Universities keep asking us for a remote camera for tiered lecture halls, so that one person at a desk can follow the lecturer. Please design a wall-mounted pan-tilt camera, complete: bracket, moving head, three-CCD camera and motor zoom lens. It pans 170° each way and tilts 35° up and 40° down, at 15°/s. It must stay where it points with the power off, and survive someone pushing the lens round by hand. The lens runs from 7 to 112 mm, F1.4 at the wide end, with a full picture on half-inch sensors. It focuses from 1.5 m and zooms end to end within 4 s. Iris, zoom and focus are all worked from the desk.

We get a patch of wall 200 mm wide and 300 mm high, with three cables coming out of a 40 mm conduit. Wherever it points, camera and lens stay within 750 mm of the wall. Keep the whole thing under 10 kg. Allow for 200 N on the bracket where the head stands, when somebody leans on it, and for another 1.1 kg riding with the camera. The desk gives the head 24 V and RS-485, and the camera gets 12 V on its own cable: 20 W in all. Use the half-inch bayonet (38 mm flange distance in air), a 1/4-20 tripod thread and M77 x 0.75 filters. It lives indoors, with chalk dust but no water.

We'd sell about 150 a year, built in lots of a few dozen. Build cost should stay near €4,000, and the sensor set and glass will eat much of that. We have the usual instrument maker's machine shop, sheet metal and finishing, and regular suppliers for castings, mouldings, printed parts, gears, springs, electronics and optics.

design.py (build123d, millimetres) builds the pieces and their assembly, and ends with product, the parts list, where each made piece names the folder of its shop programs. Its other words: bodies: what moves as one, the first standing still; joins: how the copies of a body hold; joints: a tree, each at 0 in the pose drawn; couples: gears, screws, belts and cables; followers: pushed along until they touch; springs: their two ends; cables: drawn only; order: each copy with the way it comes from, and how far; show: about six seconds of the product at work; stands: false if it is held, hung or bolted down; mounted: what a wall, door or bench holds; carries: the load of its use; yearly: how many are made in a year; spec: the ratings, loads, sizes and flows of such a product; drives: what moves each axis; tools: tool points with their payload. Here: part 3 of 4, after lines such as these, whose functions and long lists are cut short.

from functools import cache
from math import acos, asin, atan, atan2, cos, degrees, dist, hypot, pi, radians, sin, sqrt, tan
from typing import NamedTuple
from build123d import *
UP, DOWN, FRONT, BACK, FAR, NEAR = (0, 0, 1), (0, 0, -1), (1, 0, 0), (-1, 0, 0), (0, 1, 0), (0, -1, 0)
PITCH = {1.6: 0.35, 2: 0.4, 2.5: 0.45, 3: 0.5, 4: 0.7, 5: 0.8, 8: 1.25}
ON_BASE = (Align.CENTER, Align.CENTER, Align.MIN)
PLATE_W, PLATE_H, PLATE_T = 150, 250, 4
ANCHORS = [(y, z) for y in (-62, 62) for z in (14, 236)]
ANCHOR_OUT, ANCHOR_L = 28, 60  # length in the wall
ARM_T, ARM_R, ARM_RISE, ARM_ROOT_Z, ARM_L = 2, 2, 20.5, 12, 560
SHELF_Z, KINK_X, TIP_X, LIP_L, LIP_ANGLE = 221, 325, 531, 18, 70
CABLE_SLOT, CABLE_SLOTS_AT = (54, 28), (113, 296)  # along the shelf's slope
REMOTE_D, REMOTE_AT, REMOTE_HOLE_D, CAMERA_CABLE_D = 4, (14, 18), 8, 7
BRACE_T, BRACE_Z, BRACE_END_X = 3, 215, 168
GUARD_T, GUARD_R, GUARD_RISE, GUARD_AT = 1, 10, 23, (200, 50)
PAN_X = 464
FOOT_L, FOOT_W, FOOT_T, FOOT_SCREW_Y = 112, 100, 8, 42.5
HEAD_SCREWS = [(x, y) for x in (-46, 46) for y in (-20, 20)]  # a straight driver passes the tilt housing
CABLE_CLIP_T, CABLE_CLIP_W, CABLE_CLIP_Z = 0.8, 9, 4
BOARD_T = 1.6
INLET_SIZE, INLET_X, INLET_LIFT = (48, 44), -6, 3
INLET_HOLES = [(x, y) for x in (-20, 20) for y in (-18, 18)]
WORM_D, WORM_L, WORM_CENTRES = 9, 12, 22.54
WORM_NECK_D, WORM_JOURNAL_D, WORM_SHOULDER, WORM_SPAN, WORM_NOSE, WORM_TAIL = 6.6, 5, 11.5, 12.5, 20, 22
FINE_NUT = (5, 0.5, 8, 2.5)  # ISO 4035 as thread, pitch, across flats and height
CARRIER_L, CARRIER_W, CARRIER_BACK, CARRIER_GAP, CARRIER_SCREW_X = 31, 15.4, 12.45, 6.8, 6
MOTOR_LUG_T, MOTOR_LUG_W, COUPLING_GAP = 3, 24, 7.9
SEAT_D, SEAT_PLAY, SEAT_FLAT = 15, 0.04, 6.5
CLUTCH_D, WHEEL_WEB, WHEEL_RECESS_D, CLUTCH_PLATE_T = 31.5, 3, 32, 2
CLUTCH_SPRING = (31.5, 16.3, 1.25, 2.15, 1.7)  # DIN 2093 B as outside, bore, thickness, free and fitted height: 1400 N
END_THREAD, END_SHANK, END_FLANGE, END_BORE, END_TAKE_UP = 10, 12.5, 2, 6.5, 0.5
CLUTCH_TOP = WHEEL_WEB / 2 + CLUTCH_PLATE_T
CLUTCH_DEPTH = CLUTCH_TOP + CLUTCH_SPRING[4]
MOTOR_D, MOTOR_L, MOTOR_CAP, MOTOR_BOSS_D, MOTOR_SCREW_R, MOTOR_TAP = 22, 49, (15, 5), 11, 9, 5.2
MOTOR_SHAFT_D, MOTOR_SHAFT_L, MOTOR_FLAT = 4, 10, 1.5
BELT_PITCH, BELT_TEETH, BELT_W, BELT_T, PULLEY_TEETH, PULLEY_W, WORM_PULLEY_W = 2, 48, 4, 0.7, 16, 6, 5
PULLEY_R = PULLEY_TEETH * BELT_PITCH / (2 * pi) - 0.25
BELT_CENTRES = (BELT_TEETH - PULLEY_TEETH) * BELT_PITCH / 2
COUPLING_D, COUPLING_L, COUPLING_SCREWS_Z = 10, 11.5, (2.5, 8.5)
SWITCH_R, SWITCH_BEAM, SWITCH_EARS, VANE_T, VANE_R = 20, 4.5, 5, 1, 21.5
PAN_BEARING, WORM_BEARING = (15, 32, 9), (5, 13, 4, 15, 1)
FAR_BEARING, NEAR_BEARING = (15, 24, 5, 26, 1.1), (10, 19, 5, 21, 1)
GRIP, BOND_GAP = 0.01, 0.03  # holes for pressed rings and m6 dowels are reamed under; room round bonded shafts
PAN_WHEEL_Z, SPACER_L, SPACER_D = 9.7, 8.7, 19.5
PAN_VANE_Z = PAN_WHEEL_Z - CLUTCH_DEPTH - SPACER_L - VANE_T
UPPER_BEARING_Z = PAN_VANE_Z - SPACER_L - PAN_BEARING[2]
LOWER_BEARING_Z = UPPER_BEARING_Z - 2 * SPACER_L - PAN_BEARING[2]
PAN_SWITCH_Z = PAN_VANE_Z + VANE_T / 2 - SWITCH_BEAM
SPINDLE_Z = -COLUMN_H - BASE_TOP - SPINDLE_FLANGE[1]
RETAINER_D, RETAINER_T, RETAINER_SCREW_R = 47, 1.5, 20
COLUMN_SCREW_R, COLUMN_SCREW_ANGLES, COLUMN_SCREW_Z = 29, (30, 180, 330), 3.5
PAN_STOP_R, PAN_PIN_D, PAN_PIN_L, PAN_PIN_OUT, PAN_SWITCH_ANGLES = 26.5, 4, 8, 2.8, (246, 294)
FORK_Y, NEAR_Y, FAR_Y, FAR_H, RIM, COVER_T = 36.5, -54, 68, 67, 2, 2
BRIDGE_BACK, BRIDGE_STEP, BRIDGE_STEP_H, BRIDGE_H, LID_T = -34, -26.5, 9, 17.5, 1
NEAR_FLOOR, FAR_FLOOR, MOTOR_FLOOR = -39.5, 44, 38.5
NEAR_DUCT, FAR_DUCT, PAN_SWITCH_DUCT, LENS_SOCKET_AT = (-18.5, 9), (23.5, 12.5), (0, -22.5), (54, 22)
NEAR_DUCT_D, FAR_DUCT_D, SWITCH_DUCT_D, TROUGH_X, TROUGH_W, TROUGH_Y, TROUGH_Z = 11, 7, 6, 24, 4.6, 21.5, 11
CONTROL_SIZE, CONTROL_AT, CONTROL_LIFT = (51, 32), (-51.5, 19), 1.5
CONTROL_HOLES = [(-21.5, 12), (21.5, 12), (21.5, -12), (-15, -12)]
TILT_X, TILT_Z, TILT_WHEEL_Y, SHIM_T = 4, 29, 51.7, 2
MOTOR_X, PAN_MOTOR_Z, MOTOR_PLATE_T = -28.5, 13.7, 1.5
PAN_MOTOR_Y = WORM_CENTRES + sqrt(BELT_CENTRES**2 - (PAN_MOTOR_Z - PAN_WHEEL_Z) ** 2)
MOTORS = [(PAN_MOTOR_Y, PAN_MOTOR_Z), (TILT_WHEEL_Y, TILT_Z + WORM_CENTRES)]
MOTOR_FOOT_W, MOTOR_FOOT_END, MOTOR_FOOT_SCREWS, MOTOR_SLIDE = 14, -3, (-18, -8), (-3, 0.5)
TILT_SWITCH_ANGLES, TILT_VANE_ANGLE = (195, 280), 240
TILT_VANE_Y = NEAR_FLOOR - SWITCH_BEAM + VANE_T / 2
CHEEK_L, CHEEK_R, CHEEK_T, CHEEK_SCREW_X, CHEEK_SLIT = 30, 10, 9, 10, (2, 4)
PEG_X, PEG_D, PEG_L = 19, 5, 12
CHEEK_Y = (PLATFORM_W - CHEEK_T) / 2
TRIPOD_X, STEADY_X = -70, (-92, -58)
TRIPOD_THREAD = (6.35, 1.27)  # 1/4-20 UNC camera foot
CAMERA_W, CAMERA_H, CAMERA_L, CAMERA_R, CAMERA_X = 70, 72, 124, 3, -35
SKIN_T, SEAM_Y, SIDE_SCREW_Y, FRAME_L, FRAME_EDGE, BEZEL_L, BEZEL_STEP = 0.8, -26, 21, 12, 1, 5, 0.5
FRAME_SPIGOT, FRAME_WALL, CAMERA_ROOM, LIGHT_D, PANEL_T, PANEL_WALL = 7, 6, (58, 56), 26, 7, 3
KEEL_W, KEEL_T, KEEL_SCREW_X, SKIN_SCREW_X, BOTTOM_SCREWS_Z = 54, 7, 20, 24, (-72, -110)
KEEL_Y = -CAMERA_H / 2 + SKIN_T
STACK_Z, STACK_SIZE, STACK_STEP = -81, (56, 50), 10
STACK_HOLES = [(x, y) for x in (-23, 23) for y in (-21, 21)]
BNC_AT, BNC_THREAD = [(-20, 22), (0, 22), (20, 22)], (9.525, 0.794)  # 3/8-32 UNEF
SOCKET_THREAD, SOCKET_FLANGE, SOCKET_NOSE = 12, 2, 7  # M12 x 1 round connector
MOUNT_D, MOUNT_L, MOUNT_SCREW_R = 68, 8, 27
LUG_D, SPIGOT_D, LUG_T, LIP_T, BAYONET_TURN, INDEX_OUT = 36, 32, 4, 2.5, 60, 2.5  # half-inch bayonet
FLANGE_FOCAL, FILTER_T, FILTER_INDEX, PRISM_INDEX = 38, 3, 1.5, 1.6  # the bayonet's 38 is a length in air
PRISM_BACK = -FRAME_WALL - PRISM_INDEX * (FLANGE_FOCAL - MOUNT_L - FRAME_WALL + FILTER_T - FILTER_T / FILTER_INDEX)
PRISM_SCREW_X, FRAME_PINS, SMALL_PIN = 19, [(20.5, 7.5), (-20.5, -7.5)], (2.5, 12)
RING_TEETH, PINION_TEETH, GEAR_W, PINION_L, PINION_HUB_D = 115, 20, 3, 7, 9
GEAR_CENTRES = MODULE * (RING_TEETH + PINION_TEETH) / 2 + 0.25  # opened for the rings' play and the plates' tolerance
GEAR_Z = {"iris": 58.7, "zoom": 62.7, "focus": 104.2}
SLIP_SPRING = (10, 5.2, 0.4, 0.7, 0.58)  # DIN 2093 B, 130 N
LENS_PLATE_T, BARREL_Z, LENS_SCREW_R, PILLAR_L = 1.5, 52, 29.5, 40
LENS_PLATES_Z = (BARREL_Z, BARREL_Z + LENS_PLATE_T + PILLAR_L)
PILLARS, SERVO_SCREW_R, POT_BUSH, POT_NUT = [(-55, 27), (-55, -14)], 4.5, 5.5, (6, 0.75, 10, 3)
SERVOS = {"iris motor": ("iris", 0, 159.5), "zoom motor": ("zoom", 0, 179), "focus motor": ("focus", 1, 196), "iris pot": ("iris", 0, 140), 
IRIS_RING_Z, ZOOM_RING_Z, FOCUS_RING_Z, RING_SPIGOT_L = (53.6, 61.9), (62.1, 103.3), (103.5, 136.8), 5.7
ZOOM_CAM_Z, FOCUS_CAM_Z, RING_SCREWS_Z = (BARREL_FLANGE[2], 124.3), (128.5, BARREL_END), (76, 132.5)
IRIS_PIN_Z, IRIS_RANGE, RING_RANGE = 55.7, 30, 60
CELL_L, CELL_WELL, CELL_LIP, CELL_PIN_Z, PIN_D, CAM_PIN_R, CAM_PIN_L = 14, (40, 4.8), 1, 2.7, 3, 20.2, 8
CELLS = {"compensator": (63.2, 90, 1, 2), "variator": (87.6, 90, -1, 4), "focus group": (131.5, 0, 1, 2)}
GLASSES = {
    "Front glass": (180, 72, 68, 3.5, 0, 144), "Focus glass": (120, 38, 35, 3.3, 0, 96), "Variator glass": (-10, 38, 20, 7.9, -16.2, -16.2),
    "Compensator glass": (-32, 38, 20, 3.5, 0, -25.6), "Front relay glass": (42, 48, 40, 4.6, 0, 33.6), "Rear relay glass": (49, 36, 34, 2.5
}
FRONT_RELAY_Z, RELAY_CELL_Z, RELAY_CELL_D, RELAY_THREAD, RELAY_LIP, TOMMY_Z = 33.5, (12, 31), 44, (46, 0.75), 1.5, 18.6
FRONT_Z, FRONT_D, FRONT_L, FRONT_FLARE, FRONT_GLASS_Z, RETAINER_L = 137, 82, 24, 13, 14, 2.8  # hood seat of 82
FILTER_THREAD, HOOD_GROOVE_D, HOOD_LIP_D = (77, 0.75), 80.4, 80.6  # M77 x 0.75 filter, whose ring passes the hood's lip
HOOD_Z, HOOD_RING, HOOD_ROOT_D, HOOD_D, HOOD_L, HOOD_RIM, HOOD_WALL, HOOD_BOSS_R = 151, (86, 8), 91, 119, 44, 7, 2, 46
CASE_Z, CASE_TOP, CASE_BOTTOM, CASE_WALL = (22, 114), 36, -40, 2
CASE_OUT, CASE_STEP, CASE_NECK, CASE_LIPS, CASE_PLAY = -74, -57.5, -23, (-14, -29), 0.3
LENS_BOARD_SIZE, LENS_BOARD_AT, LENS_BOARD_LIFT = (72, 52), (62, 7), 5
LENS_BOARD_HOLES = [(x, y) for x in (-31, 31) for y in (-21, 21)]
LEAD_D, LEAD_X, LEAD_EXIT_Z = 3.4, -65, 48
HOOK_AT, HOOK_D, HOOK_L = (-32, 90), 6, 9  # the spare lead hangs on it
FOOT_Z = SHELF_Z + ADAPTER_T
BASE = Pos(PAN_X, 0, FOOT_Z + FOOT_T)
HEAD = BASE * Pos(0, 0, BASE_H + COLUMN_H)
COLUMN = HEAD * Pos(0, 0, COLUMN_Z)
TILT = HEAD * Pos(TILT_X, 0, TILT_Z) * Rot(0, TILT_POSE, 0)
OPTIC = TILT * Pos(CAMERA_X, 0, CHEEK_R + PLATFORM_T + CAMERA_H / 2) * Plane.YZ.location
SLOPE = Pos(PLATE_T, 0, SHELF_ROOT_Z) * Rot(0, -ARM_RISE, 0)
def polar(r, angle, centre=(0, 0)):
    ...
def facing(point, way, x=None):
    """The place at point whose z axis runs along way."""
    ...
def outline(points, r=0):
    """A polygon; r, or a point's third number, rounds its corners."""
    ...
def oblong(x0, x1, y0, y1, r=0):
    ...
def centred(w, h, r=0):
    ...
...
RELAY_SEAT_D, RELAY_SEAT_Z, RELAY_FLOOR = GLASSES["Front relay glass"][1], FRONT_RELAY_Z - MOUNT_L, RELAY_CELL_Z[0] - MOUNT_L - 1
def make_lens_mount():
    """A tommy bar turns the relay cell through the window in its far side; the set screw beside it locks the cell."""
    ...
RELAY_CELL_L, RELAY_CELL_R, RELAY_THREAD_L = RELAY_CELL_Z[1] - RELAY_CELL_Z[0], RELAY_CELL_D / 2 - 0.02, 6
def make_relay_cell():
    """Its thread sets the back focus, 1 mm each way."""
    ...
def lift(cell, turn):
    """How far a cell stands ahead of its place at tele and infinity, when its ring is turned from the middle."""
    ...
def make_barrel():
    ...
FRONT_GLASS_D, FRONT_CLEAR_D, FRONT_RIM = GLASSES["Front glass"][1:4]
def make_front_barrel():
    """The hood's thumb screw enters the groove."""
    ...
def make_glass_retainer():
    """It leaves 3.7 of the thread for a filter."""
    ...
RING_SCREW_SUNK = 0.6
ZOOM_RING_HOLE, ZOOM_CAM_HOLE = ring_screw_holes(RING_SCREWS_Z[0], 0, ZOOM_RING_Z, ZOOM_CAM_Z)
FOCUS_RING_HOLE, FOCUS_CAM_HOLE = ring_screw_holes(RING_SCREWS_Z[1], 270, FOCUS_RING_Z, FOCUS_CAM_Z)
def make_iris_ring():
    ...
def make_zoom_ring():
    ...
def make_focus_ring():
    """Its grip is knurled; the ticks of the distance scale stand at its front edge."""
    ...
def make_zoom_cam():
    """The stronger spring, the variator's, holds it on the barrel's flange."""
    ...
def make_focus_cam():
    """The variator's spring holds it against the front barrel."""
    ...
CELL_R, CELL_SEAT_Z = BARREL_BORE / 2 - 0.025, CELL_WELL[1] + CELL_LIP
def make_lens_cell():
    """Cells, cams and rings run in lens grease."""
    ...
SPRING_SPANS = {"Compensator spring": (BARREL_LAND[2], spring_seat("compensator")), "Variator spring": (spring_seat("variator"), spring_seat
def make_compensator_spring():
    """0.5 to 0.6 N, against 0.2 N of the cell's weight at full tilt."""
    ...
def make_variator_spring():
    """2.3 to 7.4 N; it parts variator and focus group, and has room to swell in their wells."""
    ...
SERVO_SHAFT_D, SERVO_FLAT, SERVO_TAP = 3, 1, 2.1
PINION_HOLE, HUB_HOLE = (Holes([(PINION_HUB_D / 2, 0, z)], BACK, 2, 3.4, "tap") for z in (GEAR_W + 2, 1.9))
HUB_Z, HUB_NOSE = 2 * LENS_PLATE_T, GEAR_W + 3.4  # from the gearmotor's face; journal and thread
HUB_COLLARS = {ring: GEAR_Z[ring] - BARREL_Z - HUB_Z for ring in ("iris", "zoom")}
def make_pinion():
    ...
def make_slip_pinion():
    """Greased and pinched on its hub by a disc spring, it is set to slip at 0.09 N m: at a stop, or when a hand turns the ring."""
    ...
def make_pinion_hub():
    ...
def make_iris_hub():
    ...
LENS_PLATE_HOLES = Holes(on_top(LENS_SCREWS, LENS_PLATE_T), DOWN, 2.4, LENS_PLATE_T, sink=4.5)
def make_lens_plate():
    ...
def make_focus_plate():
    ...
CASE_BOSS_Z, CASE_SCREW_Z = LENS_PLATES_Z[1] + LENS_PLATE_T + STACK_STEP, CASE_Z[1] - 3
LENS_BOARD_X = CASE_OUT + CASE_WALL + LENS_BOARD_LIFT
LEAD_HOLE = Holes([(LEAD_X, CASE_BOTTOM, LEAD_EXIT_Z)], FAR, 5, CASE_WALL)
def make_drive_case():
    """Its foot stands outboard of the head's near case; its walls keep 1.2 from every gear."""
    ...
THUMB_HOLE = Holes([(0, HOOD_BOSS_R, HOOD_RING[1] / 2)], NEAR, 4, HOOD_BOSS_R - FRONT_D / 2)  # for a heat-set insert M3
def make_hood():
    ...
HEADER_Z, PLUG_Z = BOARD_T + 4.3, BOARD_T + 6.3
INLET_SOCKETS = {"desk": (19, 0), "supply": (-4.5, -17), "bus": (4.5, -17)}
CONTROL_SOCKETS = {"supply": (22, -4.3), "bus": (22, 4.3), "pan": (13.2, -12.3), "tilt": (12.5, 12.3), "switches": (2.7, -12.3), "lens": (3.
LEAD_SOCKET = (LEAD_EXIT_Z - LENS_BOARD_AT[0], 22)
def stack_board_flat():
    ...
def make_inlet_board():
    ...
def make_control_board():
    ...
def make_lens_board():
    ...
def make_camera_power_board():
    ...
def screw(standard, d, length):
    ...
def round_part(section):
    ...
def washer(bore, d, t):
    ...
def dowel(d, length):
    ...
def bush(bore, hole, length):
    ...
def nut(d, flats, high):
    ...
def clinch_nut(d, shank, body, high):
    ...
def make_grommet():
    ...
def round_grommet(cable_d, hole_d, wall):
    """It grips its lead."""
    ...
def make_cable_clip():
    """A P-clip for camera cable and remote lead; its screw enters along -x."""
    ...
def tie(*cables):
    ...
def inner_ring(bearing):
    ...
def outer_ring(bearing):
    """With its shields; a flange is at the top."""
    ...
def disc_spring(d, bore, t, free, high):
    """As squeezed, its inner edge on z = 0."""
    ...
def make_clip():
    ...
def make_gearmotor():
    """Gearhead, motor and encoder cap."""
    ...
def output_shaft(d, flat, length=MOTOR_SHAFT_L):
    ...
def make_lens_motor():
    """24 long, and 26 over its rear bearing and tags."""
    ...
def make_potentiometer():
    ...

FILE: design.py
def pulley(width, flange=0):
    with BuildPart() as part:
        extrude(disc(2 * PULLEY_R), width)
        with BuildSketch(Plane.XY.offset(flange)):
            with PolarLocations(PULLEY_R - 0.2, PULLEY_TEETH):
                Circle(0.55)
        extrude(amount=width - 2 * flange, mode=Mode.SUBTRACT)
        for z, side in ((0, 1), (width, -1)) if flange else ():
            spin([(0, z), (6.5, z), (6.5, z + side * (flange - 0.1)), (PULLEY_R, z + side * flange), (0, z + side * flange)])
        with BuildSketch():
            Circle((MOTOR_SHAFT_D + BOND_GAP) / 2)
            add(oblong(MOTOR_FLAT + BOND_GAP / 2, 3, -3, 3), mode=Mode.SUBTRACT)
        extrude(amount=width, mode=Mode.SUBTRACT)
    return part.part


def make_belt():
    with BuildPart() as part:
        with BuildSketch():
            with Locations((BELT_CENTRES / 2, 0)):
                SlotCenterToCenter(BELT_CENTRES, 2 * (PULLEY_R + BELT_T))
                SlotCenterToCenter(BELT_CENTRES, 2 * PULLEY_R, mode=Mode.SUBTRACT)
                with GridLocations(BELT_PITCH, 2 * PULLEY_R - 0.2, 12, 2):
                    Circle(0.55)
        extrude(amount=BELT_W / 2, both=True)
    return part.part


def make_switch():
    """Its slot opens toward -x."""
    with BuildPart() as part:
        with Locations((1.25, 0, 0)):
            Box(6.5, 5, SWITCH_BEAM + 3, align=ON_BASE)
        extrude(pierced(centred(4, 2 * SWITCH_EARS + 5, 1), 2.2, [(0, -SWITCH_EARS), (0, SWITCH_EARS)]), 1.5)
        with Locations((0, 0, SWITCH_BEAM)):
            Box(5, 6, 2.6, mode=Mode.SUBTRACT)
    return part.part


def socket(thread, flange, nose):
    r = thread / 2
    return round_part([(0, -7), (r - 2, -7), (r - 2, -4), (r, -4), (r, 0), (r + 1.4, 0), (r + 1.4, flange), (r, flange), (r, flange + nose), (r - 1.2, flange + nose), (r - 1.2, flange + 2), (0, flange + 2)])


def plug(outside):
    r = SOCKET_THREAD / 2
    return round_part([(0, SOCKET_NOSE + 0.5), (r, SOCKET_NOSE + 0.5), (r, 0), *outside, (0, outside[-1][1])])


def make_round_plug():
    with BuildPart() as part:
        add(plug([(7.4, 0), (7.4, 7), (6.8, 7.5), (6.8, 9.5), (6.3, 10), (6.3, 29), (5.3, 29), (5.3, 31), (6.5, 31), (6.5, 34), (4.5, 36)]))
        with BuildSketch(Plane.XY.offset(1.5)):
            with PolarLocations(8.4, 8):
                Circle(1.5)
        extrude(amount=6, mode=Mode.SUBTRACT)
    return part.part


CAMERA_PLUG_L, BOOT_L = 11, 29


def make_camera_plug():
    return plug([(8, 0), (9.5, 1), (9.5, CAMERA_PLUG_L - 2), (8, CAMERA_PLUG_L)])


def make_plug_boot():
    return round_part([(0, 0), (6.5, 0), (7.3, 12), (6.5, 19), (4.3, BOOT_L), (0, BOOT_L)])


def make_lens_plug():
    """Angled, with its outlet toward +x."""
    with BuildPart() as part:
        spin([(0, 5), (4, 5), (4, 0), (5.3, 0), (5.3, 5), (4.8, 5), (4.8, 15), (0, 15)])
        with Locations(facing((0, 0, 10.5), FRONT)):
            Cylinder(4.4, 13, align=ON_BASE)
    return part.part


def hex_spacer(length, stud=0):
    with BuildPart() as part:
        with BuildSketch():
            RegularPolygon(2.75, 6, major_radius=False)
        extrude(amount=length)
        drill(Holes([(0, 0, length)], DOWN, 3, 7))
        if stud:
            extrude(disc(3), -stud)
        else:
            drill(Holes([(0, 0, 0)], UP, 3, 7))
    return part.part


PRISM_FACES = [(12, -9), (20, PRISM_BACK + 11), (9, PRISM_BACK)]


def make_prism():
    with BuildPart() as part:
        extrude(Pos(0, 0, -FRAME_WALL) * pierced(pierced(centred(48, 26, 2), 2.9, PRISM_SCREWS), SMALL_PIN[0] + 0.02, FRAME_PINS), -3)
        extrude(Plane.YZ * outline(PRISM_FACES + [(-y, z) for y, z in PRISM_FACES[::-1]]), 10, both=True)
    return part.part


def make_image_sensor():
    with BuildPart() as part:
        Box(14, 13, 3, align=ON_BASE)
        extrude(Pos(0, 0, 3) * centred(20, 15), 1.2)
    return part.part


def make_signal_board():
    with BuildPart() as part:
        extrude(stack_board_flat(), BOARD_T)
        for x, y, w, h, high in ((-9, 3, 18, 18, 1.6), (13, 8, 10, 10, 1.4), (13, -8, 10, 7, 1.4), (0, -21, 18, 4, 3), (0, 21, 14, 4, 3), (-12, -13, 11, 4, 3.5), (-24, 0, 4, 22, 3), (24, 0, 4, 22, 3)):
            with Locations((x, y, BOARD_T)):
                Box(w, h, high, align=ON_BASE)
    return part.part


def glass(name):
    _, d, clear, rim, *radii = GLASSES[name]
    r, edge = d / 2 - 0.03, clear / 2
    with BuildPart() as part:
        with BuildSketch(Plane.XZ):
            with BuildLine():
                apexes = [(0, z + side * (radius and radius * (1 - sqrt(1 - (edge / radius) ** 2)))) for z, side, radius in zip((0, rim), (-1, 1), radii)]
                Line(*apexes)
                Polyline((edge, 0), (r, 0), (r, rim), (edge, rim))
                for apex, z, radius in zip(apexes, (0, rim), radii):
                    TangentArc(apex, (edge, z), tangent=(1, 0)) if radius else Line(apex, (edge, z))
            make_face()
        revolve(axis=Axis.Z)
    return part.part


DIAPHRAGM_Z = IRIS_PIN_Z - 6.8


def make_diaphragm_body():
    return round_part([(17, 0), (CELL_R, 0), (CELL_R, 3.5), (17, 3.5)])


def make_diaphragm_ring():
    with BuildPart() as part:
        spin([(17, 0), (CELL_R - 0.1, 0), (CELL_R - 0.1, 5), (17, 5)])
        with BuildSketch():
            Circle(17.5)
            RegularPolygon(10, 8, mode=Mode.SUBTRACT)
        extrude(amount=0.6)
        drill(Holes([(CELL_R, 0, 3.25)], BACK, SMALL_PIN[0] + 0.05, 4))
    return part.part


THUMB_L = 9.3


def make_thumb_screw():
    return round_part(broken([(0, -THUMB_L), (1.5, -THUMB_L), (1.5, 0), (2.2, 0), (2.2, 1.5), (3.6, 1.5), (3.6, 6.5), (0, 6.5)], 0.4))


SCREWS = {
    "Anchor": ("ROD", 8, ANCHOR_L), "Adapter screw": ("ISO4762", 5, 20), "Cable clip screw": ("ISO7045", 3, 6), "Foot screw": ("ISO7045", 4, 16), "Base screw": ("ISO4762", 4, 35),
    "Spindle screw": ("ISO4762", 3, 8), "Inlet board screw": ("ISO7045", 3, 10), "Retainer screw": ("ISO7380", 3, 8), "Column screw": ("ISO4762", 3, 10),
    "Switch screw": ("ISO7045", 2, 4), "Pan carrier screw": ("ISO4762", 3, 14), "Tilt carrier screw": ("ISO7380", 3, 8), "Motor screw": ("ISO4762", 2, 6),
    "Motor plate screw": ("ISO7380", 3, 6), "Coupling screw": ("ISO4026", 3, 3), "Lid screw": ("ISO4762", 2, 5), "Cover screw": ("ISO10642", 2, 6),
    "Control board screw": ("ISO7045", 2.5, 6), "Vane screw": ("ISO7380", 4, 8), "Platform screw": ("ISO10642", 3, 10), "Clamp screw": ("ISO10642", 3, 18), "Steady screw": ("ISO4762", 3, 12),
    "Keel front screw": ("ISO4762", 2.5, 20), "Keel rear screw": ("ISO7045", 2.5, 12), "Top cover screw": ("ISO7045", 2, 4), "Bottom cover screw": ("ISO7045", 2.5, 6),
    "Prism screw": ("ISO4762", 2.5, 8), "Stack screw": ("ISO7045", 3, 6), "Mount screw": ("ISO4762", 2.5, 10), "Relay screw": ("ISO4026", 3, 8),
    "Lens plate screw": ("ISO10642", 2, 6), "Servo screw": ("ISO7045", 1.6, 3), "Pinion screw": ("ISO4026", 2, 3), "Ring screw": ("ISO10642", 2, 6),
    "Pillar screw": ("ISO7045", 3, 6), "Case screw": ("ISO4762", 3, 12), "Lens board screw": ("TAPPING", 2.2, 6.5),
}
DOWELS = {"Stop pin": (PAN_PIN_D, PAN_PIN_L), "Stop peg": (PEG_D, PEG_L), "Frame pin": SMALL_PIN, "Index pin": (PIN_D, CAM_PIN_L), "Cam pin": (PIN_D, CAM_PIN_L), "Iris pin": SMALL_PIN}
BUSHES = {"Spindle bush": (5.3, END_BORE, 12), "Near duct bush": (9, NEAR_DUCT_D, 12), "Far duct bush": (5.6, FAR_DUCT_D, 10), "Switch duct bush": (4.6, SWITCH_DUCT_D, 3)}  # bore, hole and length


def screws(name, place, seats):
    return [place * seat * screw(*SCREWS[name]) for seat in seats]


def seats(points, way):
    return [facing(p, way) for p in points]


# ---- Places of the sub-assemblies
WORLD = Location()
WALL = Plane.YZ.location
CARRIERS = [HEAD * Pos(0, WORM_CENTRES, PAN_WHEEL_Z), HEAD * Pos(TILT_X, *MOTORS[1]) * Rot(90, 0, 0)]
WORMS = [place * facing((0, 0, 0), FRONT, NEAR) for place in CARRIERS]
WORM_SEATS = [place * facing((0, 0, side * WORM_SPAN), (0, 0, side)) for place in WORMS for side in (1, -1)]
GEARMOTORS = [HEAD * facing((MOTOR_X, y, z), FRONT, DOWN) for y, z in MOTORS]
MOTOR_PLATE, BELT_X = HEAD * Pos(0, PAN_MOTOR_Y, 0), -TAIL_Z - WORM_PULLEY_W / 2
SHAFT = TILT * facing((0, 0, 0), FAR, UP)
CLUTCHES = [HEAD * Pos(0, 0, PAN_WHEEL_Z), SHAFT * Pos(0, 0, TILT_WHEEL_Y)]
WHEELS = [CLUTCHES[0], HEAD * facing((TILT_X, TILT_WHEEL_Y, TILT_Z), FAR)]
TILT_SEATS = [SHAFT * Pos(0, 0, FAR_BEARING_Y - FAR_BEARING[2]), SHAFT * facing((0, 0, NEAR_BEARING_Y + NEAR_BEARING[2]), DOWN)]
COUPLING = WORMS[1] * Pos(0, 0, -TAIL_Z - COUPLING_L)
SWITCHES = [HEAD * Rot(0, 0, a) * Pos(SWITCH_R, 0, PAN_SWITCH_Z) for a in PAN_SWITCH_ANGLES]
SWITCHES += [HEAD * across(NEAR_FLOOR).location * Pos(*TILT_AXIS, 0) * Rot(0, 0, a) * Pos(SWITCH_R, 0, 0) for a in TILT_SWITCH_ANGLES]
INLET = BASE * Pos(INLET_X, 0, INLET_LIFT)
CONTROL = HEAD * across(NEAR_FLOOR - CONTROL_LIFT).location * Pos(*CONTROL_AT, 0)
PLATFORM = TILT * Pos(0, 0, CHEEK_R)
KEEL = OPTIC * facing((0, KEEL_Y, 0), FAR)
STACK = [KEEL * Pos(0, -STACK_Z, KEEL_T + STACK_STEP + k * (STACK_STEP + BOARD_T)) for k in range(4)]
PANEL = OPTIC * Pos(0, 0, -CAMERA_L)
SOCKETS = [BASE * facing(BASE_SOCKET_HOLE.at[0], FRONT)] + [PANEL * place for place in PANEL_HOLES[2].mouths()]
LENS_SOCKET = HEAD * facing(LENS_SOCKET_HOLE.at[0], FRONT, DOWN)
SLANT_EXIT = ((PRISM_FACES[1][0] + PRISM_FACES[2][0]) / 2, (PRISM_FACES[1][1] + PRISM_FACES[2][1]) / 2)
SENSORS = [OPTIC * facing((0, 0, PRISM_BACK), DOWN, FRONT)] + [OPTIC * facing((0, side * SLANT_EXIT[0], SLANT_EXIT[1]), (0, side, -1), FRONT) for side in (1, -1)]
LENS_BOARD = OPTIC * facing((LENS_BOARD_X, LENS_BOARD_AT[1], LENS_BOARD_AT[0]), FRONT, UP)
CELL_PLACES = [OPTIC * facing((0, 0, z + lift(name, 0) - push * CELL_PIN_Z), (0, 0, push), (*polar(1, angle), 0)) for name, (z, angle, push, _) in CELLS.items()]
SERVO_PLACES = [OPTIC * Rot(0, 0, a) * Pos(GEAR_CENTRES, 0, LENS_PLATES_Z[plate]) for _, plate, a in SERVOS.values()]
# In mesh, with the set screws outward
SERVO_SHAFTS = [place * Rot(0, 0, (180 + (180 + a * RING_TEETH) / PINION_TEETH) % (360 / PINION_TEETH)) for place, (*_, a) in zip(SERVO_PLACES, SERVOS.values())]

SERVO_GEARS = [place * Pos(0, 0, GEAR_Z[ring] - LENS_PLATES_Z[plate]) for place, (ring, plate, _) in zip(SERVO_SHAFTS, SERVOS.values())]
HUBS = [place * Pos(0, 0, HUB_Z) for place in SERVO_SHAFTS[:3]]
PINIONS = [SERVO_GEARS[3], *[place * Pos(0, 0, GEAR_W) * Rot(180, 0, 0) for place in SERVO_GEARS[4:]]]
CABLE_CLIP = Pos(PAN_X + FOOT_L / 2, 0, FOOT_Z + CABLE_CLIP_Z)
CABLE_TIE, LEAD_TIE = facing((515, -64, 225.5), FRONT, FAR), HEAD * facing((54, -58, -16), (1, 0, 0.1), NEAR)

if __name__ == "__main__":
    anchor_washer, anchor_nut, shelf_nut, plate_nut, grommet = washer(8.4, 16, 1.6), nut(8, 13, 6.8), clinch_nut(5, 6.4, 8.7, 2), clinch_nut(3, 4.2, 6.3, 1.5), make_grommet()
    inlet_spacer, control_spacer, shim = washer(3.2, 6, INLET_LIFT), washer(2.7, 5, CONTROL_LIFT), washer(SEAT_D, 21, SHIM_T)
    spacer, pan_inner, pan_outer, switch = make_inner_spacer(), inner_ring(PAN_BEARING), outer_ring(PAN_BEARING), make_switch()
    worm, wheel, worm_inner, worm_outer, clip = make_worm(), make_worm_wheel(), inner_ring(WORM_BEARING), outer_ring(WORM_BEARING), make_clip()
    clutch_spring, clutch_plate, end_screw, mesh_shim = disc_spring(*CLUTCH_SPRING), make_clutch_plate(), make_end_screw(), make_mesh_shim()
    fine_nut, pot_nut = (nut(d, flats, high) for d, _, flats, high in (FINE_NUT, POT_NUT))
    gearmotor, motor_shaft, cheek = make_gearmotor(), output_shaft(MOTOR_SHAFT_D, MOTOR_FLAT), make_cheek()
    stop_pin, peg, small_pin, cam_pin = [dowel(*DOWELS[name]) for name in ("Stop pin", "Stop peg", "Frame pin", "Cam pin")]
    round_socket, round_plug, bnc_socket = socket(SOCKET_THREAD, SOCKET_FLANGE, SOCKET_NOSE), make_round_plug(), socket(BNC_THREAD[0], 1, 5.5)
    sensor, signal_board, stack_spacer, pillar = make_image_sensor(), make_signal_board(), hex_spacer(STACK_STEP, 6), hex_spacer(PILLAR_L)
    lens_motor, servo_shaft, potentiometer, pot_shaft = make_lens_motor(), output_shaft(SERVO_SHAFT_D, SERVO_FLAT), make_potentiometer(), output_shaft(SERVO_SHAFT_D, SERVO_FLAT, 14)
    pinion, slip_pinion, pinion_hub, slip_spring, cell = make_pinion(), make_slip_pinion(), make_pinion_hub(), disc_spring(*SLIP_SPRING), make_lens_cell()
    belt_way = Vector(0, PAN_MOTOR_Y - WORM_CENTRES, PAN_MOTOR_Z - PAN_WHEEL_Z).normalized()
    assembly = Compound(children=[
        WALL * make_wall_plate(),  # Wall plate-1
        Pos(PLATE_T, 0, ARM_ROOT_Z) * Rot(0, -ARM_RISE, 0) * make_arm(),  # Arm-1
        Pos(PAN_X, 0, SHELF_Z) * make_shelf(),  # Shelf-1
        Pos(PLATE_T, 0, BRACE_Z) * Rot(0, degrees(atan2(BRACE_DROP, BRACE_RUN)), 0) * make_brace(),  # Brace-1
        Pos(GUARD_AT[0], 0, GUARD_AT[1]) * Rot(0, -GUARD_RISE, 0) * make_guard(),  # Guard-1
        *[Pos(PAN_X + x, y, SHELF_Z - ARM_T) * Rot(180, 0, 0) * shelf_nut for x, y in HEAD_SCREWS],  # Clinch nut
        *[SLOPE * Pos(x, 0, 0) * grommet for x in CABLE_SLOTS_AT],  # Grommet
        SLOPE * Pos(*REMOTE_AT, 0) * round_grommet(REMOTE_D, REMOTE_HOLE_D, ARM_T),  # Remote grommet-1
        *screws("Anchor", WALL, seats(on_top(ANCHORS, ANCHOR_OUT), UP)),  # Anchor
        *[WALL * Pos(*p, PLATE_T) * anchor_washer for p in ANCHORS],  # Anchor washer
        *[WALL * Pos(*p, PLATE_T + 1.6 + 6.8 * k) * anchor_nut for k in (0, 1) for p in ANCHORS],  # Anchor nut
        Pos(PAN_X, 0, SHELF_Z) * make_adapter(),  # Adapter-1
        *screws("Adapter screw", Pos(PAN_X, 0, FOOT_Z), FOOT_HOLES[1].mouths(FOOT_HOLES[1].cbore[1])),  # Adapter screw
        Pos(PAN_X, 0, FOOT_Z) * make_foot(),  # Foot-1
        *screws("Foot screw", Pos(PAN_X, 0, FOOT_Z), FOOT_HOLES[0].mouths()),  # Foot screw
        CABLE_CLIP * make_cable_clip(),  # Cable clip-1
        *screws("Cable clip screw", CABLE_CLIP, seats([(CABLE_CLIP_T, 0, 0)], FRONT)),  # Cable clip screw
        CABLE_TIE * tie(CAMERA_CABLE_D, CAMERA_CABLE_D, REMOTE_D),  # Cable tie-1
        BASE * make_base(),  # Base-1
        *screws("Base screw", BASE, BASE_HOLES[0].mouths()),  # Base screw
        *[place * round_socket for place in SOCKETS],  # Round socket
        *[SOCKETS[k] * Pos(0, 0, SOCKET_FLANGE) * round_plug for k in (0, 2)],  # Round plug
        INLET * make_inlet_board(),  # Inlet board-1
        *[INLET * Pos(*p, -INLET_LIFT) * inlet_spacer for p in INLET_HOLES],  # Inlet board spacer
        *screws("Inlet board screw", INLET, seats(on_top(INLET_HOLES, BOARD_T), UP)),  # Inlet board screw
        HEAD * Pos(0, 0, SPINDLE_Z) * make_spindle(),  # Spindle-1
        *screws("Spindle screw", HEAD * Pos(0, 0, SPINDLE_Z), SPINDLE_HOLES.mouths()),  # Spindle screw
        BASE * Pos(-PAN_STOP_R, 0, BASE_ROOM_H) * stop_pin,  # Stop pin-1
        COLUMN * Pos(PAN_STOP_R, 0, COLUMN_SKIRT - PAN_PIN_OUT) * stop_pin,  # Stop pin-2
        COLUMN * make_column(),  # Column-1
        *[HEAD * Pos(0, 0, z) * pan_inner for z in (LOWER_BEARING_Z, UPPER_BEARING_Z)],  # Pan bearing inner
        *[HEAD * Pos(0, 0, z) * pan_outer for z in (LOWER_BEARING_Z, UPPER_BEARING_Z)],  # Pan bearing outer
        *[HEAD * Pos(0, 0, z) * spacer for z in (UPPER_BEARING_Z - 2 * SPACER_L, UPPER_BEARING_Z - SPACER_L, PAN_VANE_Z - SPACER_L, PAN_VANE_Z + VANE_T)],  # Inner spacer
        HEAD * Pos(0, 0, UPPER_BEARING_Z - 2 * SPACER_L) * make_outer_spacer(),  # Outer spacer-1
        HEAD * Pos(0, 0, LOWER_BEARING_Z - RETAINER_T) * make_bearing_retainer(),  # Bearing retainer-1
        *screws("Retainer screw", COLUMN, COLUMN_HOLES[2].mouths(-RETAINER_T)),  # Retainer screw
        HEAD * Pos(0, 0, PAN_VANE_Z) * make_pan_vane(),  # Pan vane-1
        *[place * switch for place in SWITCHES],  # Limit switch
        *[copy for place in SWITCHES for copy in screws("Switch screw", place, [Pos(0, y, 1.5) for y in (-SWITCH_EARS, SWITCH_EARS)])],  # Switch screw
        HEAD * make_tilt_housing(),  # Tilt housing-1
        *screws("Column screw", HEAD, seats(on_top(COLUMN_SCREWS, COLUMN_SCREW_Z), UP)),  # Column screw
        *[HEAD * place * peg for place in FAR_HOLES[2].mouths(PEG_L)],  # Stop peg
        CARRIERS[0] * make_worm_carrier(),  # Worm carrier-1
        CARRIERS[1] * make_tilt_carrier(),  # Tilt carrier-1
        *[place * Rot(0, turn, 0) * across(CARRIER_BACK).location * mesh_shim for place, turn in zip(CARRIERS, (0, 180))],  # Mesh shim
        *screws("Pan carrier screw", HEAD, FAR_HOLES[3].mouths()),  # Pan carrier screw
        *screws("Tilt carrier screw", HEAD, TOP_HOLES[-1].mouths()),  # Tilt carrier screw
        *[place * worm for place in WORMS],  # Worm
        *[place * worm_inner for place in WORM_SEATS],  # Worm bearing inner
        *[place * worm_outer for place in WORM_SEATS],  # Worm bearing outer
        *[place * Pos(0, 0, WORM_BEARING[2]) * clip for place in WORM_SEATS[1::2]],  # Worm clip
        *[place * Pos(0, 0, WORM_BEARING[2]) * fine_nut for place in WORM_SEATS[::2]],  # Worm nut
        *[place * wheel for place in WHEELS],  # Worm wheel
        *[place * Pos(0, 0, -CLUTCH_DEPTH) * clutch_spring for place in CLUTCHES],  # Disc spring
        *[place * Pos(0, 0, z) * clutch_plate for place in CLUTCHES for z in (-CLUTCH_TOP, WHEEL_WEB / 2)],  # Clutch plate
        *[place * Pos(0, 0, CLUTCH_TOP) * end_screw for place in CLUTCHES],  # End screw
        CLUTCHES[0] * Pos(0, 0, CLUTCH_TOP + END_FLANGE) * bush(*BUSHES["Spindle bush"]),  # Spindle bush-1
        HEAD * NEAR_HOLES[3].mouths()[0] * bush(*BUSHES["Near duct bush"]),  # Near duct bush-1
        HEAD * FAR_HOLES[4].mouths()[0] * bush(*BUSHES["Far duct bush"]),  # Far duct bush-1
        HEAD * TOP_HOLES[2].mouths()[0] * bush(*BUSHES["Switch duct bush"]),  # Switch duct bush-1
        MOTOR_PLATE * make_motor_plate(),  # Motor plate-1
        *[MOTOR_PLATE * place * plate_nut for place in MOTOR_FOOT_HOLES.mouths()],  # Motor plate nut
        *screws("Motor plate screw", MOTOR_PLATE, seats([(x, 0, 0) for x in MOTOR_FOOT_SCREWS], DOWN)),  # Motor plate screw
        *[place * gearmotor for place in GEARMOTORS],  # Gearmotor
        *[place * motor_shaft for place in GEARMOTORS],  # Gearmotor shaft
        *[copy for place, t in zip(GEARMOTORS, (MOTOR_PLATE_T, MOTOR_LUG_T)) for copy in screws("Motor screw", place, [Pos(0, y, t) for y in (-MOTOR_SCREW_R, MOTOR_SCREW_R)])],  # Motor screw
        WORMS[0] * Pos(0, 0, BELT_X - WORM_PULLEY_W / 2) * pulley(WORM_PULLEY_W),  # Worm pulley-1
        GEARMOTORS[0] * Pos(0, 0, BELT_X - MOTOR_X - PULLEY_W / 2) * pulley(PULLEY_W, 0.8),  # Pulley-1
        HEAD * facing((BELT_X, WORM_CENTRES, PAN_WHEEL_Z), FRONT, belt_way) * make_belt(),  # Belt-1
        COUPLING * make_coupling(),  # Coupling-1
        *screws("Coupling screw", COUPLING, COUPLING_HOLES.mouths(COUPLING_D / 2 - MOTOR_FLAT - 3)),  # Coupling screw
        HEAD * Pos(0, 0, BRIDGE_H) * make_bridge_lid(),  # Bridge lid-1
        *screws("Lid screw", HEAD, TOP_HOLES[1].mouths(-LID_T)),  # Lid screw
        CONTROL * make_control_board(),  # Control board-1
        *[CONTROL * Pos(*p, -CONTROL_LIFT) * control_spacer for p in CONTROL_HOLES],  # Control board spacer
        *screws("Control board screw", CONTROL, seats(on_top(CONTROL_HOLES, BOARD_T), UP)),  # Control board screw
        HEAD * across(NEAR_Y).location * make_near_cover(),  # Near cover-1
        HEAD * across(FAR_Y + COVER_T).location * make_far_cover(),  # Far cover-1
        *screws("Cover screw", HEAD, NEAR_HOLES[0].mouths(-COVER_T) + FAR_HOLES[-1].mouths(-COVER_T)),  # Cover screw
        LENS_SOCKET * socket(8, 1, 4.5),  # Lens socket-1
        LENS_SOCKET * Pos(0, 0, 1) * make_lens_plug(),  # Lens plug-1
        SHAFT * make_tilt_shaft(),  # Tilt shaft-1
        TILT_SEATS[0] * inner_ring(FAR_BEARING),  # Far bearing inner-1
        TILT_SEATS[0] * outer_ring(FAR_BEARING),  # Far bearing outer-1
        TILT_SEATS[1] * inner_ring(NEAR_BEARING),  # Near bearing inner-1
        TILT_SEATS[1] * outer_ring(NEAR_BEARING),  # Near bearing outer-1
        SHAFT * Pos(0, 0, FAR_BEARING_Y) * shim,  # Shim-1
        SHAFT * Pos(0, 0, TILT_VANE_Y) * make_vane_collar(),  # Vane collar-1
        TILT * across(TILT_VANE_Y).location * make_tilt_vane(),  # Tilt vane-1
        *screws("Vane screw", TILT, seats([(0, TILT_VANE_Y - VANE_T, 0)], NEAR)),  # Vane screw
        *[TILT * across(y).location * cheek for y in (-CHEEK_Y, CHEEK_Y)],  # Cheek
        PLATFORM * make_platform(),  # Platform-1
        *screws("Platform screw", PLATFORM, PLATFORM_HOLES[0].mouths()),  # Platform screw
        *screws("Clamp screw", PLATFORM, PLATFORM_HOLES[1].mouths()),  # Clamp screw
        PLATFORM * facing((TRIPOD_X, 0, 0), DOWN) * screw("1/4-20", TRIPOD_THREAD[0], 12.7),  # Camera screw-1
        *screws("Steady screw", PLATFORM, seats([(x, 0, 0) for x in STEADY_X], DOWN)),  # Steady screw
        KEEL * make_keel(),  # Keel-1
        OPTIC * make_front_frame(),  # Front frame-1
        *[OPTIC * Pos(*p, -(FRAME_WALL + SMALL_PIN[1]) / 2) * small_pin for p in FRAME_PINS],  # Frame pin
        PANEL * make_rear_panel(),  # Rear panel-1
        *screws("Keel front screw", OPTIC, FRAME_HOLES[2].mouths(FRAME_HOLES[2].cbore[1])),  # Keel front screw
        *screws("Keel rear screw", PANEL, PANEL_HOLES[0].mouths()),  # Keel rear screw
        OPTIC * facing((0, CAMERA_H / 2, SKIN_L - CAMERA_L), NEAR, DOWN) * make_top_cover(),  # Top cover-1
        OPTIC * facing((0, -CAMERA_H / 2, SKIN_L - CAMERA_L), FAR, DOWN) * make_bottom_cover(),  # Bottom cover-1
        *screws("Top cover screw", WORLD, [OPTIC * seat for z in SKIN_SCREWS_Z for seat in skin_screw_holes(z).mouths(-SKIN_T)] + [PANEL * holes.mouths(-SKIN_T - 0.1)[0] for holes in PANEL_SIDE_HOLES]),  # Top cover screw
        *screws("Bottom cover screw", OPTIC, seats([(0, -CAMERA_H / 2, z) for z in BOTTOM_SCREWS_Z], NEAR)),  # Bottom cover screw
        *[PANEL * place * bnc_socket for place in PANEL_HOLES[1].mouths()],  # BNC socket
        SOCKETS[3] * Pos(0, 0, SOCKET_FLANGE) * plug([(7.4, 0), (7.4, SOCKET_NOSE + 1), (7, SOCKET_NOSE + 1.5)]),  # Socket cap-1
        SOCKETS[1] * Pos(0, 0, SOCKET_FLANGE) * make_camera_plug(),  # Camera plug-1
        SOCKETS[1] * Pos(0, 0, SOCKET_FLANGE + CAMERA_PLUG_L) * make_plug_boot(),  # Plug boot-1
        OPTIC * make_prism(),  # Prism block-1
        *[place * sensor for place in SENSORS],  # Image sensor
        *screws("Prism screw", OPTIC, seats(on_top(PRISM_SCREWS, -FRAME_WALL - 3), DOWN)),  # Prism screw
        OPTIC * Pos(0, 0, -FRAME_WALL) * round_part([(0, 0), (LIGHT_D / 2 - 0.05, 0), (LIGHT_D / 2 - 0.05, FILTER_T), (0, FILTER_T)]),  # Infrared filter-1
        *[place * Pos(*p, -STACK_STEP) * stack_spacer for place in STACK for p in STACK_HOLES],  # Stack spacer
        *[place * signal_board for place in STACK[:3]],  # Signal board
        STACK[3] * make_camera_power_board(),  # Camera power board-1
        *screws("Stack screw", STACK[3], seats(on_top(STACK_HOLES, BOARD_T), UP)),  # Stack screw
        OPTIC * make_mount_ring(),  # Mount ring-1
        *screws("Mount screw", OPTIC, MOUNT_RING_HOLES.mouths(MOUNT_RING_HOLES.cbore[1])),  # Mount screw
        OPTIC * facing((0, LUG_D / 2 - 1 + LOCK_DRAW + LOCK_L, LOCK_Z), FAR) * screw("ISO4027", 3, LOCK_L),  # Lock screw-1
        OPTIC * Pos(0, 0, MOUNT_L) * make_lens_mount(),  # Lens mount-1
        OPTIC * Pos(*polar(MOUNT_SCREW_R, -BAYONET_TURN / 2), MOUNT_L - INDEX_OUT) * cam_pin,  # Index pin-1
        OPTIC * Pos(0, 0, RELAY_CELL_Z[0]) * make_relay_cell(),  # Relay cell-1
        *screws("Relay screw", OPTIC, seats([(RELAY_CELL_R + 8, 0, MOUNT_L + RELAY_FLOOR + 3)], FRONT)),  # Relay screw
        OPTIC * Pos(0, 0, RELAY_CELL_Z[0] + RELAY_LIP) * glass("Rear relay glass"),  # Rear relay glass-1
        OPTIC * Pos(0, 0, FRONT_RELAY_Z) * glass("Front relay glass"),  # Front relay glass-1
        OPTIC * Pos(0, 0, BARREL_Z) * make_barrel(),  # Barrel-1
        OPTIC * Pos(0, 0, DIAPHRAGM_Z) * make_diaphragm_body(),  # Diaphragm body-1
        OPTIC * Pos(0, 0, DIAPHRAGM_Z + 3.55) * make_diaphragm_ring(),  # Diaphragm ring-1
        *[place * cell for place in CELL_PLACES],  # Lens cell
        CELL_PLACES[0] * Pos(0, 0, CELL_SEAT_Z) * glass("Compensator glass"),  # Compensator glass-1
        CELL_PLACES[1] * Pos(0, 0, CELL_SEAT_Z) * glass("Variator glass"),  # Variator glass-1
        CELL_PLACES[2] * Pos(0, 0, CELL_SEAT_Z) * glass("Focus glass"),  # Focus glass-1
        *[place * facing((side * CAM_PIN_R, 0, CELL_PIN_Z), (side, 0, 0)) * cam_pin for place in CELL_PLACES for side in (1, -1)],  # Cam pin
        OPTIC * Pos(0, 0, SPRING_SPANS["Compensator spring"][0]) * make_compensator_spring(),  # Compensator spring-1
        OPTIC * Pos(0, 0, SPRING_SPANS["Variator spring"][0]) * make_variator_spring(),  # Variator spring-1
        OPTIC * facing((CAM_PIN_R, 0, IRIS_PIN_Z), FRONT) * small_pin,  # Iris pin-1
        OPTIC * Pos(0, 0, IRIS_RING_Z[0]) * make_iris_ring(),  # Iris ring-1
        OPTIC * Pos(0, 0, ZOOM_CAM_Z[0]) * make_zoom_cam(),  # Zoom cam-1
        OPTIC * Pos(0, 0, ZOOM_RING_Z[0]) * make_zoom_ring(),  # Zoom ring-1
        OPTIC * Pos(0, 0, FOCUS_CAM_Z[0]) * make_focus_cam(),  # Focus cam-1
        OPTIC * Pos(0, 0, FOCUS_RING_Z[0]) * make_focus_ring(),  # Focus ring-1
        *screws("Ring screw", OPTIC, [Pos(0, 0, z[0]) * hole.mouths(RING_SCREW_SUNK)[0] for z, hole in ((ZOOM_RING_Z, ZOOM_RING_HOLE), (FOCUS_RING_Z, FOCUS_RING_HOLE))]),  # Ring screw
        OPTIC * Pos(0, 0, FRONT_Z) * make_front_barrel(),  # Front barrel-1
        OPTIC * Pos(0, 0, FRONT_Z + FRONT_GLASS_Z) * glass("Front glass"),  # Front glass-1
        OPTIC * Pos(0, 0, FRONT_Z + FRONT_GLASS_Z + FRONT_RIM) * make_glass_retainer(),  # Glass retainer-1
        OPTIC * Pos(0, 0, LENS_PLATES_Z[0]) * make_lens_plate(),  # Lens plate-1
        OPTIC * Pos(0, 0, LENS_PLATES_Z[1]) * make_focus_plate(),  # Focus plate-1
        *screws("Lens plate screw", OPTIC * Pos(0, 0, LENS_PLATES_Z[0]), LENS_PLATE_HOLES.mouths()),  # Lens plate screw
        *[OPTIC * Pos(*p, LENS_PLATES_Z[0] + LENS_PLATE_T) * pillar for p in PILLARS],  # Pillar
        *screws("Pillar screw", OPTIC, seats(on_top(PILLARS, LENS_PLATES_Z[0]), DOWN)),  # Pillar screw
        *[OPTIC * Pos(*p, CASE_BOSS_Z - STACK_STEP) * stack_spacer for p in PILLARS],  # Case spacer
        *[place * lens_motor for place in SERVO_PLACES[:3]],  # Lens motor
        *[place * servo_shaft for place in SERVO_SHAFTS[:3]],  # Lens motor shaft
        *[copy for place in SERVO_PLACES[:3] for copy in screws("Servo screw", place, [Pos(0, y, LENS_PLATE_T) for y in (-SERVO_SCREW_R, SERVO_SCREW_R)])],  # Servo screw
        HUBS[0] * make_iris_hub(),  # Iris hub-1
        *[place * pinion_hub for place in HUBS[1:]],  # Pinion hub
        *[place * slip_pinion for place in SERVO_GEARS[:3]],  # Slip pinion
        *[place * facing((0, 0, GEAR_W + SLIP_SPRING[4]), DOWN) * slip_spring for place in SERVO_GEARS[:3]],  # Slip spring
        *[place * Pos(0, 0, GEAR_W + SLIP_SPRING[4]) * fine_nut for place in SERVO_GEARS[:3]],  # Slip nut
        *[place * potentiometer for place in SERVO_PLACES[3:]],  # Potentiometer
        *[place * pot_shaft for place in SERVO_SHAFTS[3:]],  # Potentiometer shaft
        *[place * Pos(0, 0, LENS_PLATE_T) * pot_nut for place in SERVO_PLACES[3:]],  # Potentiometer nut
        *[place * pinion for place in PINIONS],  # Pinion

        *screws("Pinion screw", WORLD, [place * hole.mouths(PINION_HUB_D / 2 - SERVO_FLAT - 3)[0] for places, hole in ((HUBS, HUB_HOLE), (PINIONS, PINION_HOLE)) for place in places]),  # Pinion screw
        OPTIC * make_drive_case(),  # Drive case-1
        OPTIC * LEAD_HOLE.mouths()[0] * round_grommet(LEAD_D, LEAD_HOLE.d, CASE_WALL),  # Lead grommet-1
        LEAD_TIE * tie(LEAD_D),  # Lead tie-1
        *screws("Case screw", OPTIC, seats(on_top(PILLARS, CASE_SCREW_Z), UP)),  # Case screw
        LENS_BOARD * make_lens_board(),  # Lens board-1
        *screws("Lens board screw", LENS_BOARD, seats(on_top(LENS_BOARD_HOLES, BOARD_T), UP)),  # Lens board screw
        OPTIC * Pos(0, 0, HOOD_Z) * make_hood(),  # Hood-1
        OPTIC * Pos(0, 0, HOOD_Z) * THUMB_HOLE.mouths()[0] * round_part([(1.5, 0), (2, 0), (2, -4), (1.5, -4)]),  # Hood insert-1
        OPTIC * facing((0, HOOD_GROOVE_D / 2 + THUMB_L, HOOD_Z + HOOD_RING[1] / 2), FAR) * make_thumb_screw(),  # Thumb screw-1
    ])


# ---- The product
def each(name, first, last=None):
    """Copies 1 to first of a piece, or first to last."""
    return [f"{name}-{k}" for k in (range(first, last + 1) if last else range(1, first + 1))]


def one(*names):
    return [f"{name}-1" for name in names]


def spot(place, point=(0, 0, 0)):
    return [round(v, 4) for v in (place * Pos(*point)).position]


def heading(place, way=UP):
    return [round(v, 6) for v in (place * Pos(*way)).position - place.position]


def made(name, material, finish, **more):
    return {name: {"folder": name.lower().replace(" ", "_"), "material": material, "finish": finish, **more}}


def unit(name, grams, finish="steel", material="steel", **more):
    return {"bought": name, "grams": grams, "finish": finish, "material": material, **more}


def thread(male, d, start, end, pitch=None):
    return {"male": male, "d": d, "pitch": pitch or PITCH[d], "from": list(start), "to": list(end)}


def axial(male, d, z0, z1, pitch=None):
    return thread(male, d, (0, 0, z0), (0, 0, z1), pitch)


def hub_thread(ring):
    return [axial(True, FINE_NUT[0], HUB_COLLARS[ring] + GEAR_W, HUB_COLLARS[ring] + HUB_NOSE, FINE_NUT[1])]


def hinge(name, on, place, span=None, kind="hinge"):
    return {"name": name, "type": kind, "on": on, "moves": name, "at": spot(place), "axis": heading(place), **({"range": span} if span else {})}


def put(copies, way=None, travel=30, **more):
    return {"put": [copies] if isinstance(copies, str) else copies, **({"from": list(way), "travel": travel} if way else {}), **more}


def group(name, *steps):
    return {"group": name, "steps": list(steps)}


def cable(d, *runs, finish="black rubber"):
    """Runs of (body, place, points); it heads from each point's forerunner to its follower, or as a point's last three numbers say."""
    points = [(body, Vector(spot(place, p[:3])), Vector(heading(place, p[3:])) if len(p) > 3 else None) for body, place, run in runs for p in run]
    ways = [(b[1] - a[1]).normalized() for a, b in zip(points, points[1:])]
    through = [[body, list(at), [round(v, 4) for v in (way or ways[max(k - 1, 0)] + ways[min(k, len(ways) - 1)]).normalized()]] for k, (body, at, way) in enumerate(points)]
    return {"d": d, "finish": finish, "through": through}


AL, SHEET_AL, STEEL, TURNED_STEEL = "aluminium 6061-T6", "aluminium 5052-H32", "mild steel S235", "free-cutting steel 11SMnPb30"
CASE_STEEL, STAINLESS = "case-hardening steel 16MnCr5", "stainless steel 303"
GREY, BEIGE, CREAM, BLACK, BLACK_PLASTIC = "#a3a5a4 paint", "#aaa88f paint", "#bdbca0 paint", "#1c1d1c anodised", "#1e201e plastic"
SCREW_FINISHES = {"Foot screw": "brass", "Cover screw": BEIGE, "Top cover screw": CREAM, "Bottom cover screw": CREAM, "Case screw": "blackened steel", "Ring screw": "blackened steel", "Relay screw": "blackened steel"}
GEARMOTOR = "DC gear motor 22 mm, 24 V 5 W, 43:1, 0.2 N m, with magnetic encoder"
LENS_MOTOR, POTENTIOMETER = "N20 DC gear motor 5 V 0.3 W, 380:1, 0.06 N m, 0.2 N m for moments", "potentiometer 10k, 3 turns, 13 mm, bush M6 x 0.75"
CCD_SET, DIAPHRAGM = "1/2 inch 3-CCD prism block with sensors", "iris diaphragm 46 mm, 8 blades"
FORWARD, BACKWARD, ABOVE, BELOW = heading(OPTIC), heading(OPTIC, DOWN), heading(TILT), heading(TILT, DOWN)


def worm_bearing(k):
    return [f"Worm bearing inner-{k}", f"Worm bearing outer-{k}"]


def worm_ends(k):
    return [put(worm_bearing(2 * k - 1), FRONT, 15), put(f"Worm clip-{k}", heading(WORM_SEATS[2 * k - 1], BACK), 10), put(f"Worm nut-{k}", FRONT, 10)]


def clutch(k, way):
    return [put(f"Disc spring-{k}", way), put(f"Clutch plate-{2 * k - 1}", way), put(f"Worm wheel-{k}", way, lead=round(WHEEL_LEAD, 1), at=spot(WHEELS[k - 1])), put(f"Clutch plate-{2 * k}", way), put(f"End screw-{k}", way)]


def servos(k):
    """The gearmotor and the potentiometer of a ring."""
    return [put([f"Lens motor-{k}", f"Lens motor shaft-{k}"], BACKWARD), put(each("Servo screw", 2 * k - 1, 2 * k), FORWARD, 10),
            put([f"Potentiometer-{k}", f"Potentiometer shaft-{k}"], BACKWARD), put(f"Potentiometer nut-{k}", FORWARD, 15)]


def slip_clutch(k):
    return [f"Pinion hub-{k - 1}" if k > 1 else "Iris hub-1", f"Slip pinion-{k}", f"Slip spring-{k}", f"Slip nut-{k}"]


def pinions_on(k):
    hub, *stack = slip_clutch(k)
    return [group(f"slip clutch {k}", put(hub), *[put(copy, FORWARD, 10) for copy in stack]), put(f"@slip clutch {k}", FORWARD, 15), put(f"Pinion screw-{k}", heading(HUBS[k - 1], FRONT), 8),
            put(f"Pinion-{k}", FORWARD, 15), put(f"Pinion screw-{k + 3}", heading(PINIONS[k - 1], FRONT), 8)]


def cell_in(k):
    return [put(f"@cell {k}", FORWARD, 100), put(f"Cam pin-{2 * k - 1}", heading(CELL_PLACES[k - 1], FRONT), 12), put(f"Cam pin-{2 * k}", heading(CELL_PLACES[k - 1], BACK), 12)]


def bias(name, rear, front):
    return {"copy": f"{name}-1", **{end: [body, spot(OPTIC, (0, 0, z))] for end, body, z in zip(("from", "to"), (rear, front), SPRING_SPANS[name])}}


def wall_cable(y, z):
    """From the wall down into the arm."""
    return [(-12, y, z, *FRONT), (24, y, z + 3), (60, y, z - 7), (106, y, z - 30), (135, y, z - 43), (175, y, z - 41)]


def out_of_arm(y):
    """Up through the upper grommet."""
    return [(225, y, 157), (256, y, 181), (278, y, 204), (300, y - 4, 219), (328, y - 19, 226)]


def loop(y, side, front, z, sway):
    """Out of the arm, round the adapter through the clip, and back to the free loop: 690 from clip to plug, which serves all of pan."""
    rise = [*out_of_arm(y), (362, 12 - side, 228), (410, -side, 227), (470, -side, z, *FRONT), (515, -side, z, *FRONT)]
    nose = [(front + 6, -35), (front, -8), (front, 8), (front + 6, 35)]
    back = [(515, side, z, *BACK), (470, side, z, *BACK), (410, side, 227), (362, side - 6, 228), (322, side - 18, 225), (290, side - 26, 214), (252, side - 36, 204)]
    slack = [(211, y + sway, 203), (175, y + sway, 211), (149, y, 234), (138, y - sway, 267), (143, y - sway, 298), (163, y, 330), (199, y + sway, 362), (234, y + sway, 387)]
    return rise + [(*p, z, *FAR) for p in nose] + back + slack


def plugged(body, board, at, way=1):
    """Straight out of a socket and its plug; way -1 leads in."""
    return body, board, [(*at, z, 0, 0, way) for z in (HEADER_Z - 0.5, PLUG_Z)][::way]


def lens_lead():
    """One lead of four cores; its spare length hangs in loops from the hook behind the drive case."""
    y, z = HOOK_AT[0] + (HOOK_D + LEAD_D) / 2, HOOK_AT[1]
    outer, inner = CASE_STEP + LEAD_D / 2 + 0.4, CASE_STEP + HOOK_L - LEAD_D / 2 - 0.4
    return cable(
        LEAD_D, ("tilt", LENS_BOARD, [(LEAD_SOCKET[0], LEAD_SOCKET[1] + 2, BOARD_T + LEAD_D / 2, *FAR)]), ("tilt", OPTIC, [(LEAD_X, CASE_BOTTOM + side, LEAD_EXIT_Z, *NEAR) for side in (3, -1)]),
        ("tilt", HEAD, [(16, -64, 17), (23, -61, -3), (35, -59, -14)]), ("tilt", LEAD_TIE, [(0, 0, 0, *UP)]), ("tilt", HEAD, [(74, -57, -9), (91, -56, 8), (95, -55, 26)]),
        ("tilt", OPTIC, [(outer, y - 2, z + 21), (outer, y, z, *DOWN), (outer, y - 12, z - 16)]), ("tilt", HEAD, [(39, -55, 12), (41, -54, -9), (44, -43, -21, *FAR), (52, -33, -11), (63, -41, 10)]),
        ("tilt", OPTIC, [(inner, y - 10, z + 10, *FAR), (inner, y, z, *DOWN), (inner, y - 10, z - 9, *NEAR)]), ("tilt", HEAD, [(48, -47, 11), (45, -40, -7), (44, -24, -18)]),
        ("pan", HEAD, [(44, 12, -20), (42.5, 44, -12), (42.5, LENS_SOCKET_AT[0], LENS_SOCKET_AT[1] - 13, *UP)]),
    )


def servo_lead(name, place, at):
    tags = [(8, 3, -19.5), (3.5, 0, -18.5)] if "pot" in name else [(9, -4.5, -24), (0.7, -4.5, -25.2)]
    return cable(1.4, plugged("tilt", LENS_BOARD, at), ("tilt", place, tags), finish="red rubber")


def through_duct(angle, r):
    """From the near case to the pan gear's room."""
    x, z = polar(r, angle, NEAR_DUCT)
    return [(x, NEAR_FLOOR - 1, z), (x, -27, z)]


WIRING_Y = NEAR_Y + 2.2  # the leads' level in the near case, over the plugs


def through_spindle(name, side):
    """A twisted pair of PTFE wires, free to twist over the spindle's length."""
    x, z = 0.9 * side, CONTROL_AT[1] + CONTROL_SOCKETS[name][1]
    rise = [(x, 1.5, 11, *UP), (x, 0.6, 15.3), (x, -4, 16.55, *NEAR), (x - 5, -15, 16.5, -0.5, -1, 0), (x - 13, -22, 14), *through_duct(115 - 25 * side, 3)[::-1], (-21.5, -48, 14 + 2 * side), (-26, WIRING_Y, z - side)]
    return [plugged("frame", INLET, INLET_SOCKETS[name]), ("frame", HEAD, [(2 * x - 1, -9, -66), (x, -1.5, -63.5), (x, 0, -56, *UP)]), ("pan", HEAD, rise), plugged("pan", CONTROL, CONTROL_SOCKETS[name], -1)]


def across_bridge(name, k, start, end):
    """From the control board along the trough and through the duct to the far case."""
    (x, z), (x_duct, z_duct) = polar(1.3, 210 + 120 * k, (TROUGH_X, TROUGH_Z + 2.6)), polar(1.4, 210 + 120 * k, FAR_DUCT)
    way = [*through_duct(60 * k - 60, 2.4), (-9, -22.5, 8 + 2.2 * k), (6, -23, 10 + 2.2 * k), (18.5, -TROUGH_Y - 0.5, 12.4 + 1.9 * k, *FRONT), (x, -16.5, z, *FAR), (x, 17, z, *FAR), (x_duct, 29, z_duct, *FAR), (x_duct, 46, z_duct, *FAR)]
    return cable(2.2, plugged("pan", CONTROL, CONTROL_SOCKETS[name]), ("pan", HEAD, [(u, WIRING_Y, v) for u, v in start] + way + end), finish="grey rubber")


def switch_lead(k, way, end):
    start = plugged("pan", CONTROL, CONTROL_SOCKETS["switches"]), ("pan", HEAD, [(-45, WIRING_Y, 10), (-33, WIRING_Y, 10.5), *way])
    return cable(1.2, *start, ("pan", SWITCHES[k], [end]), finish="yellow rubber")
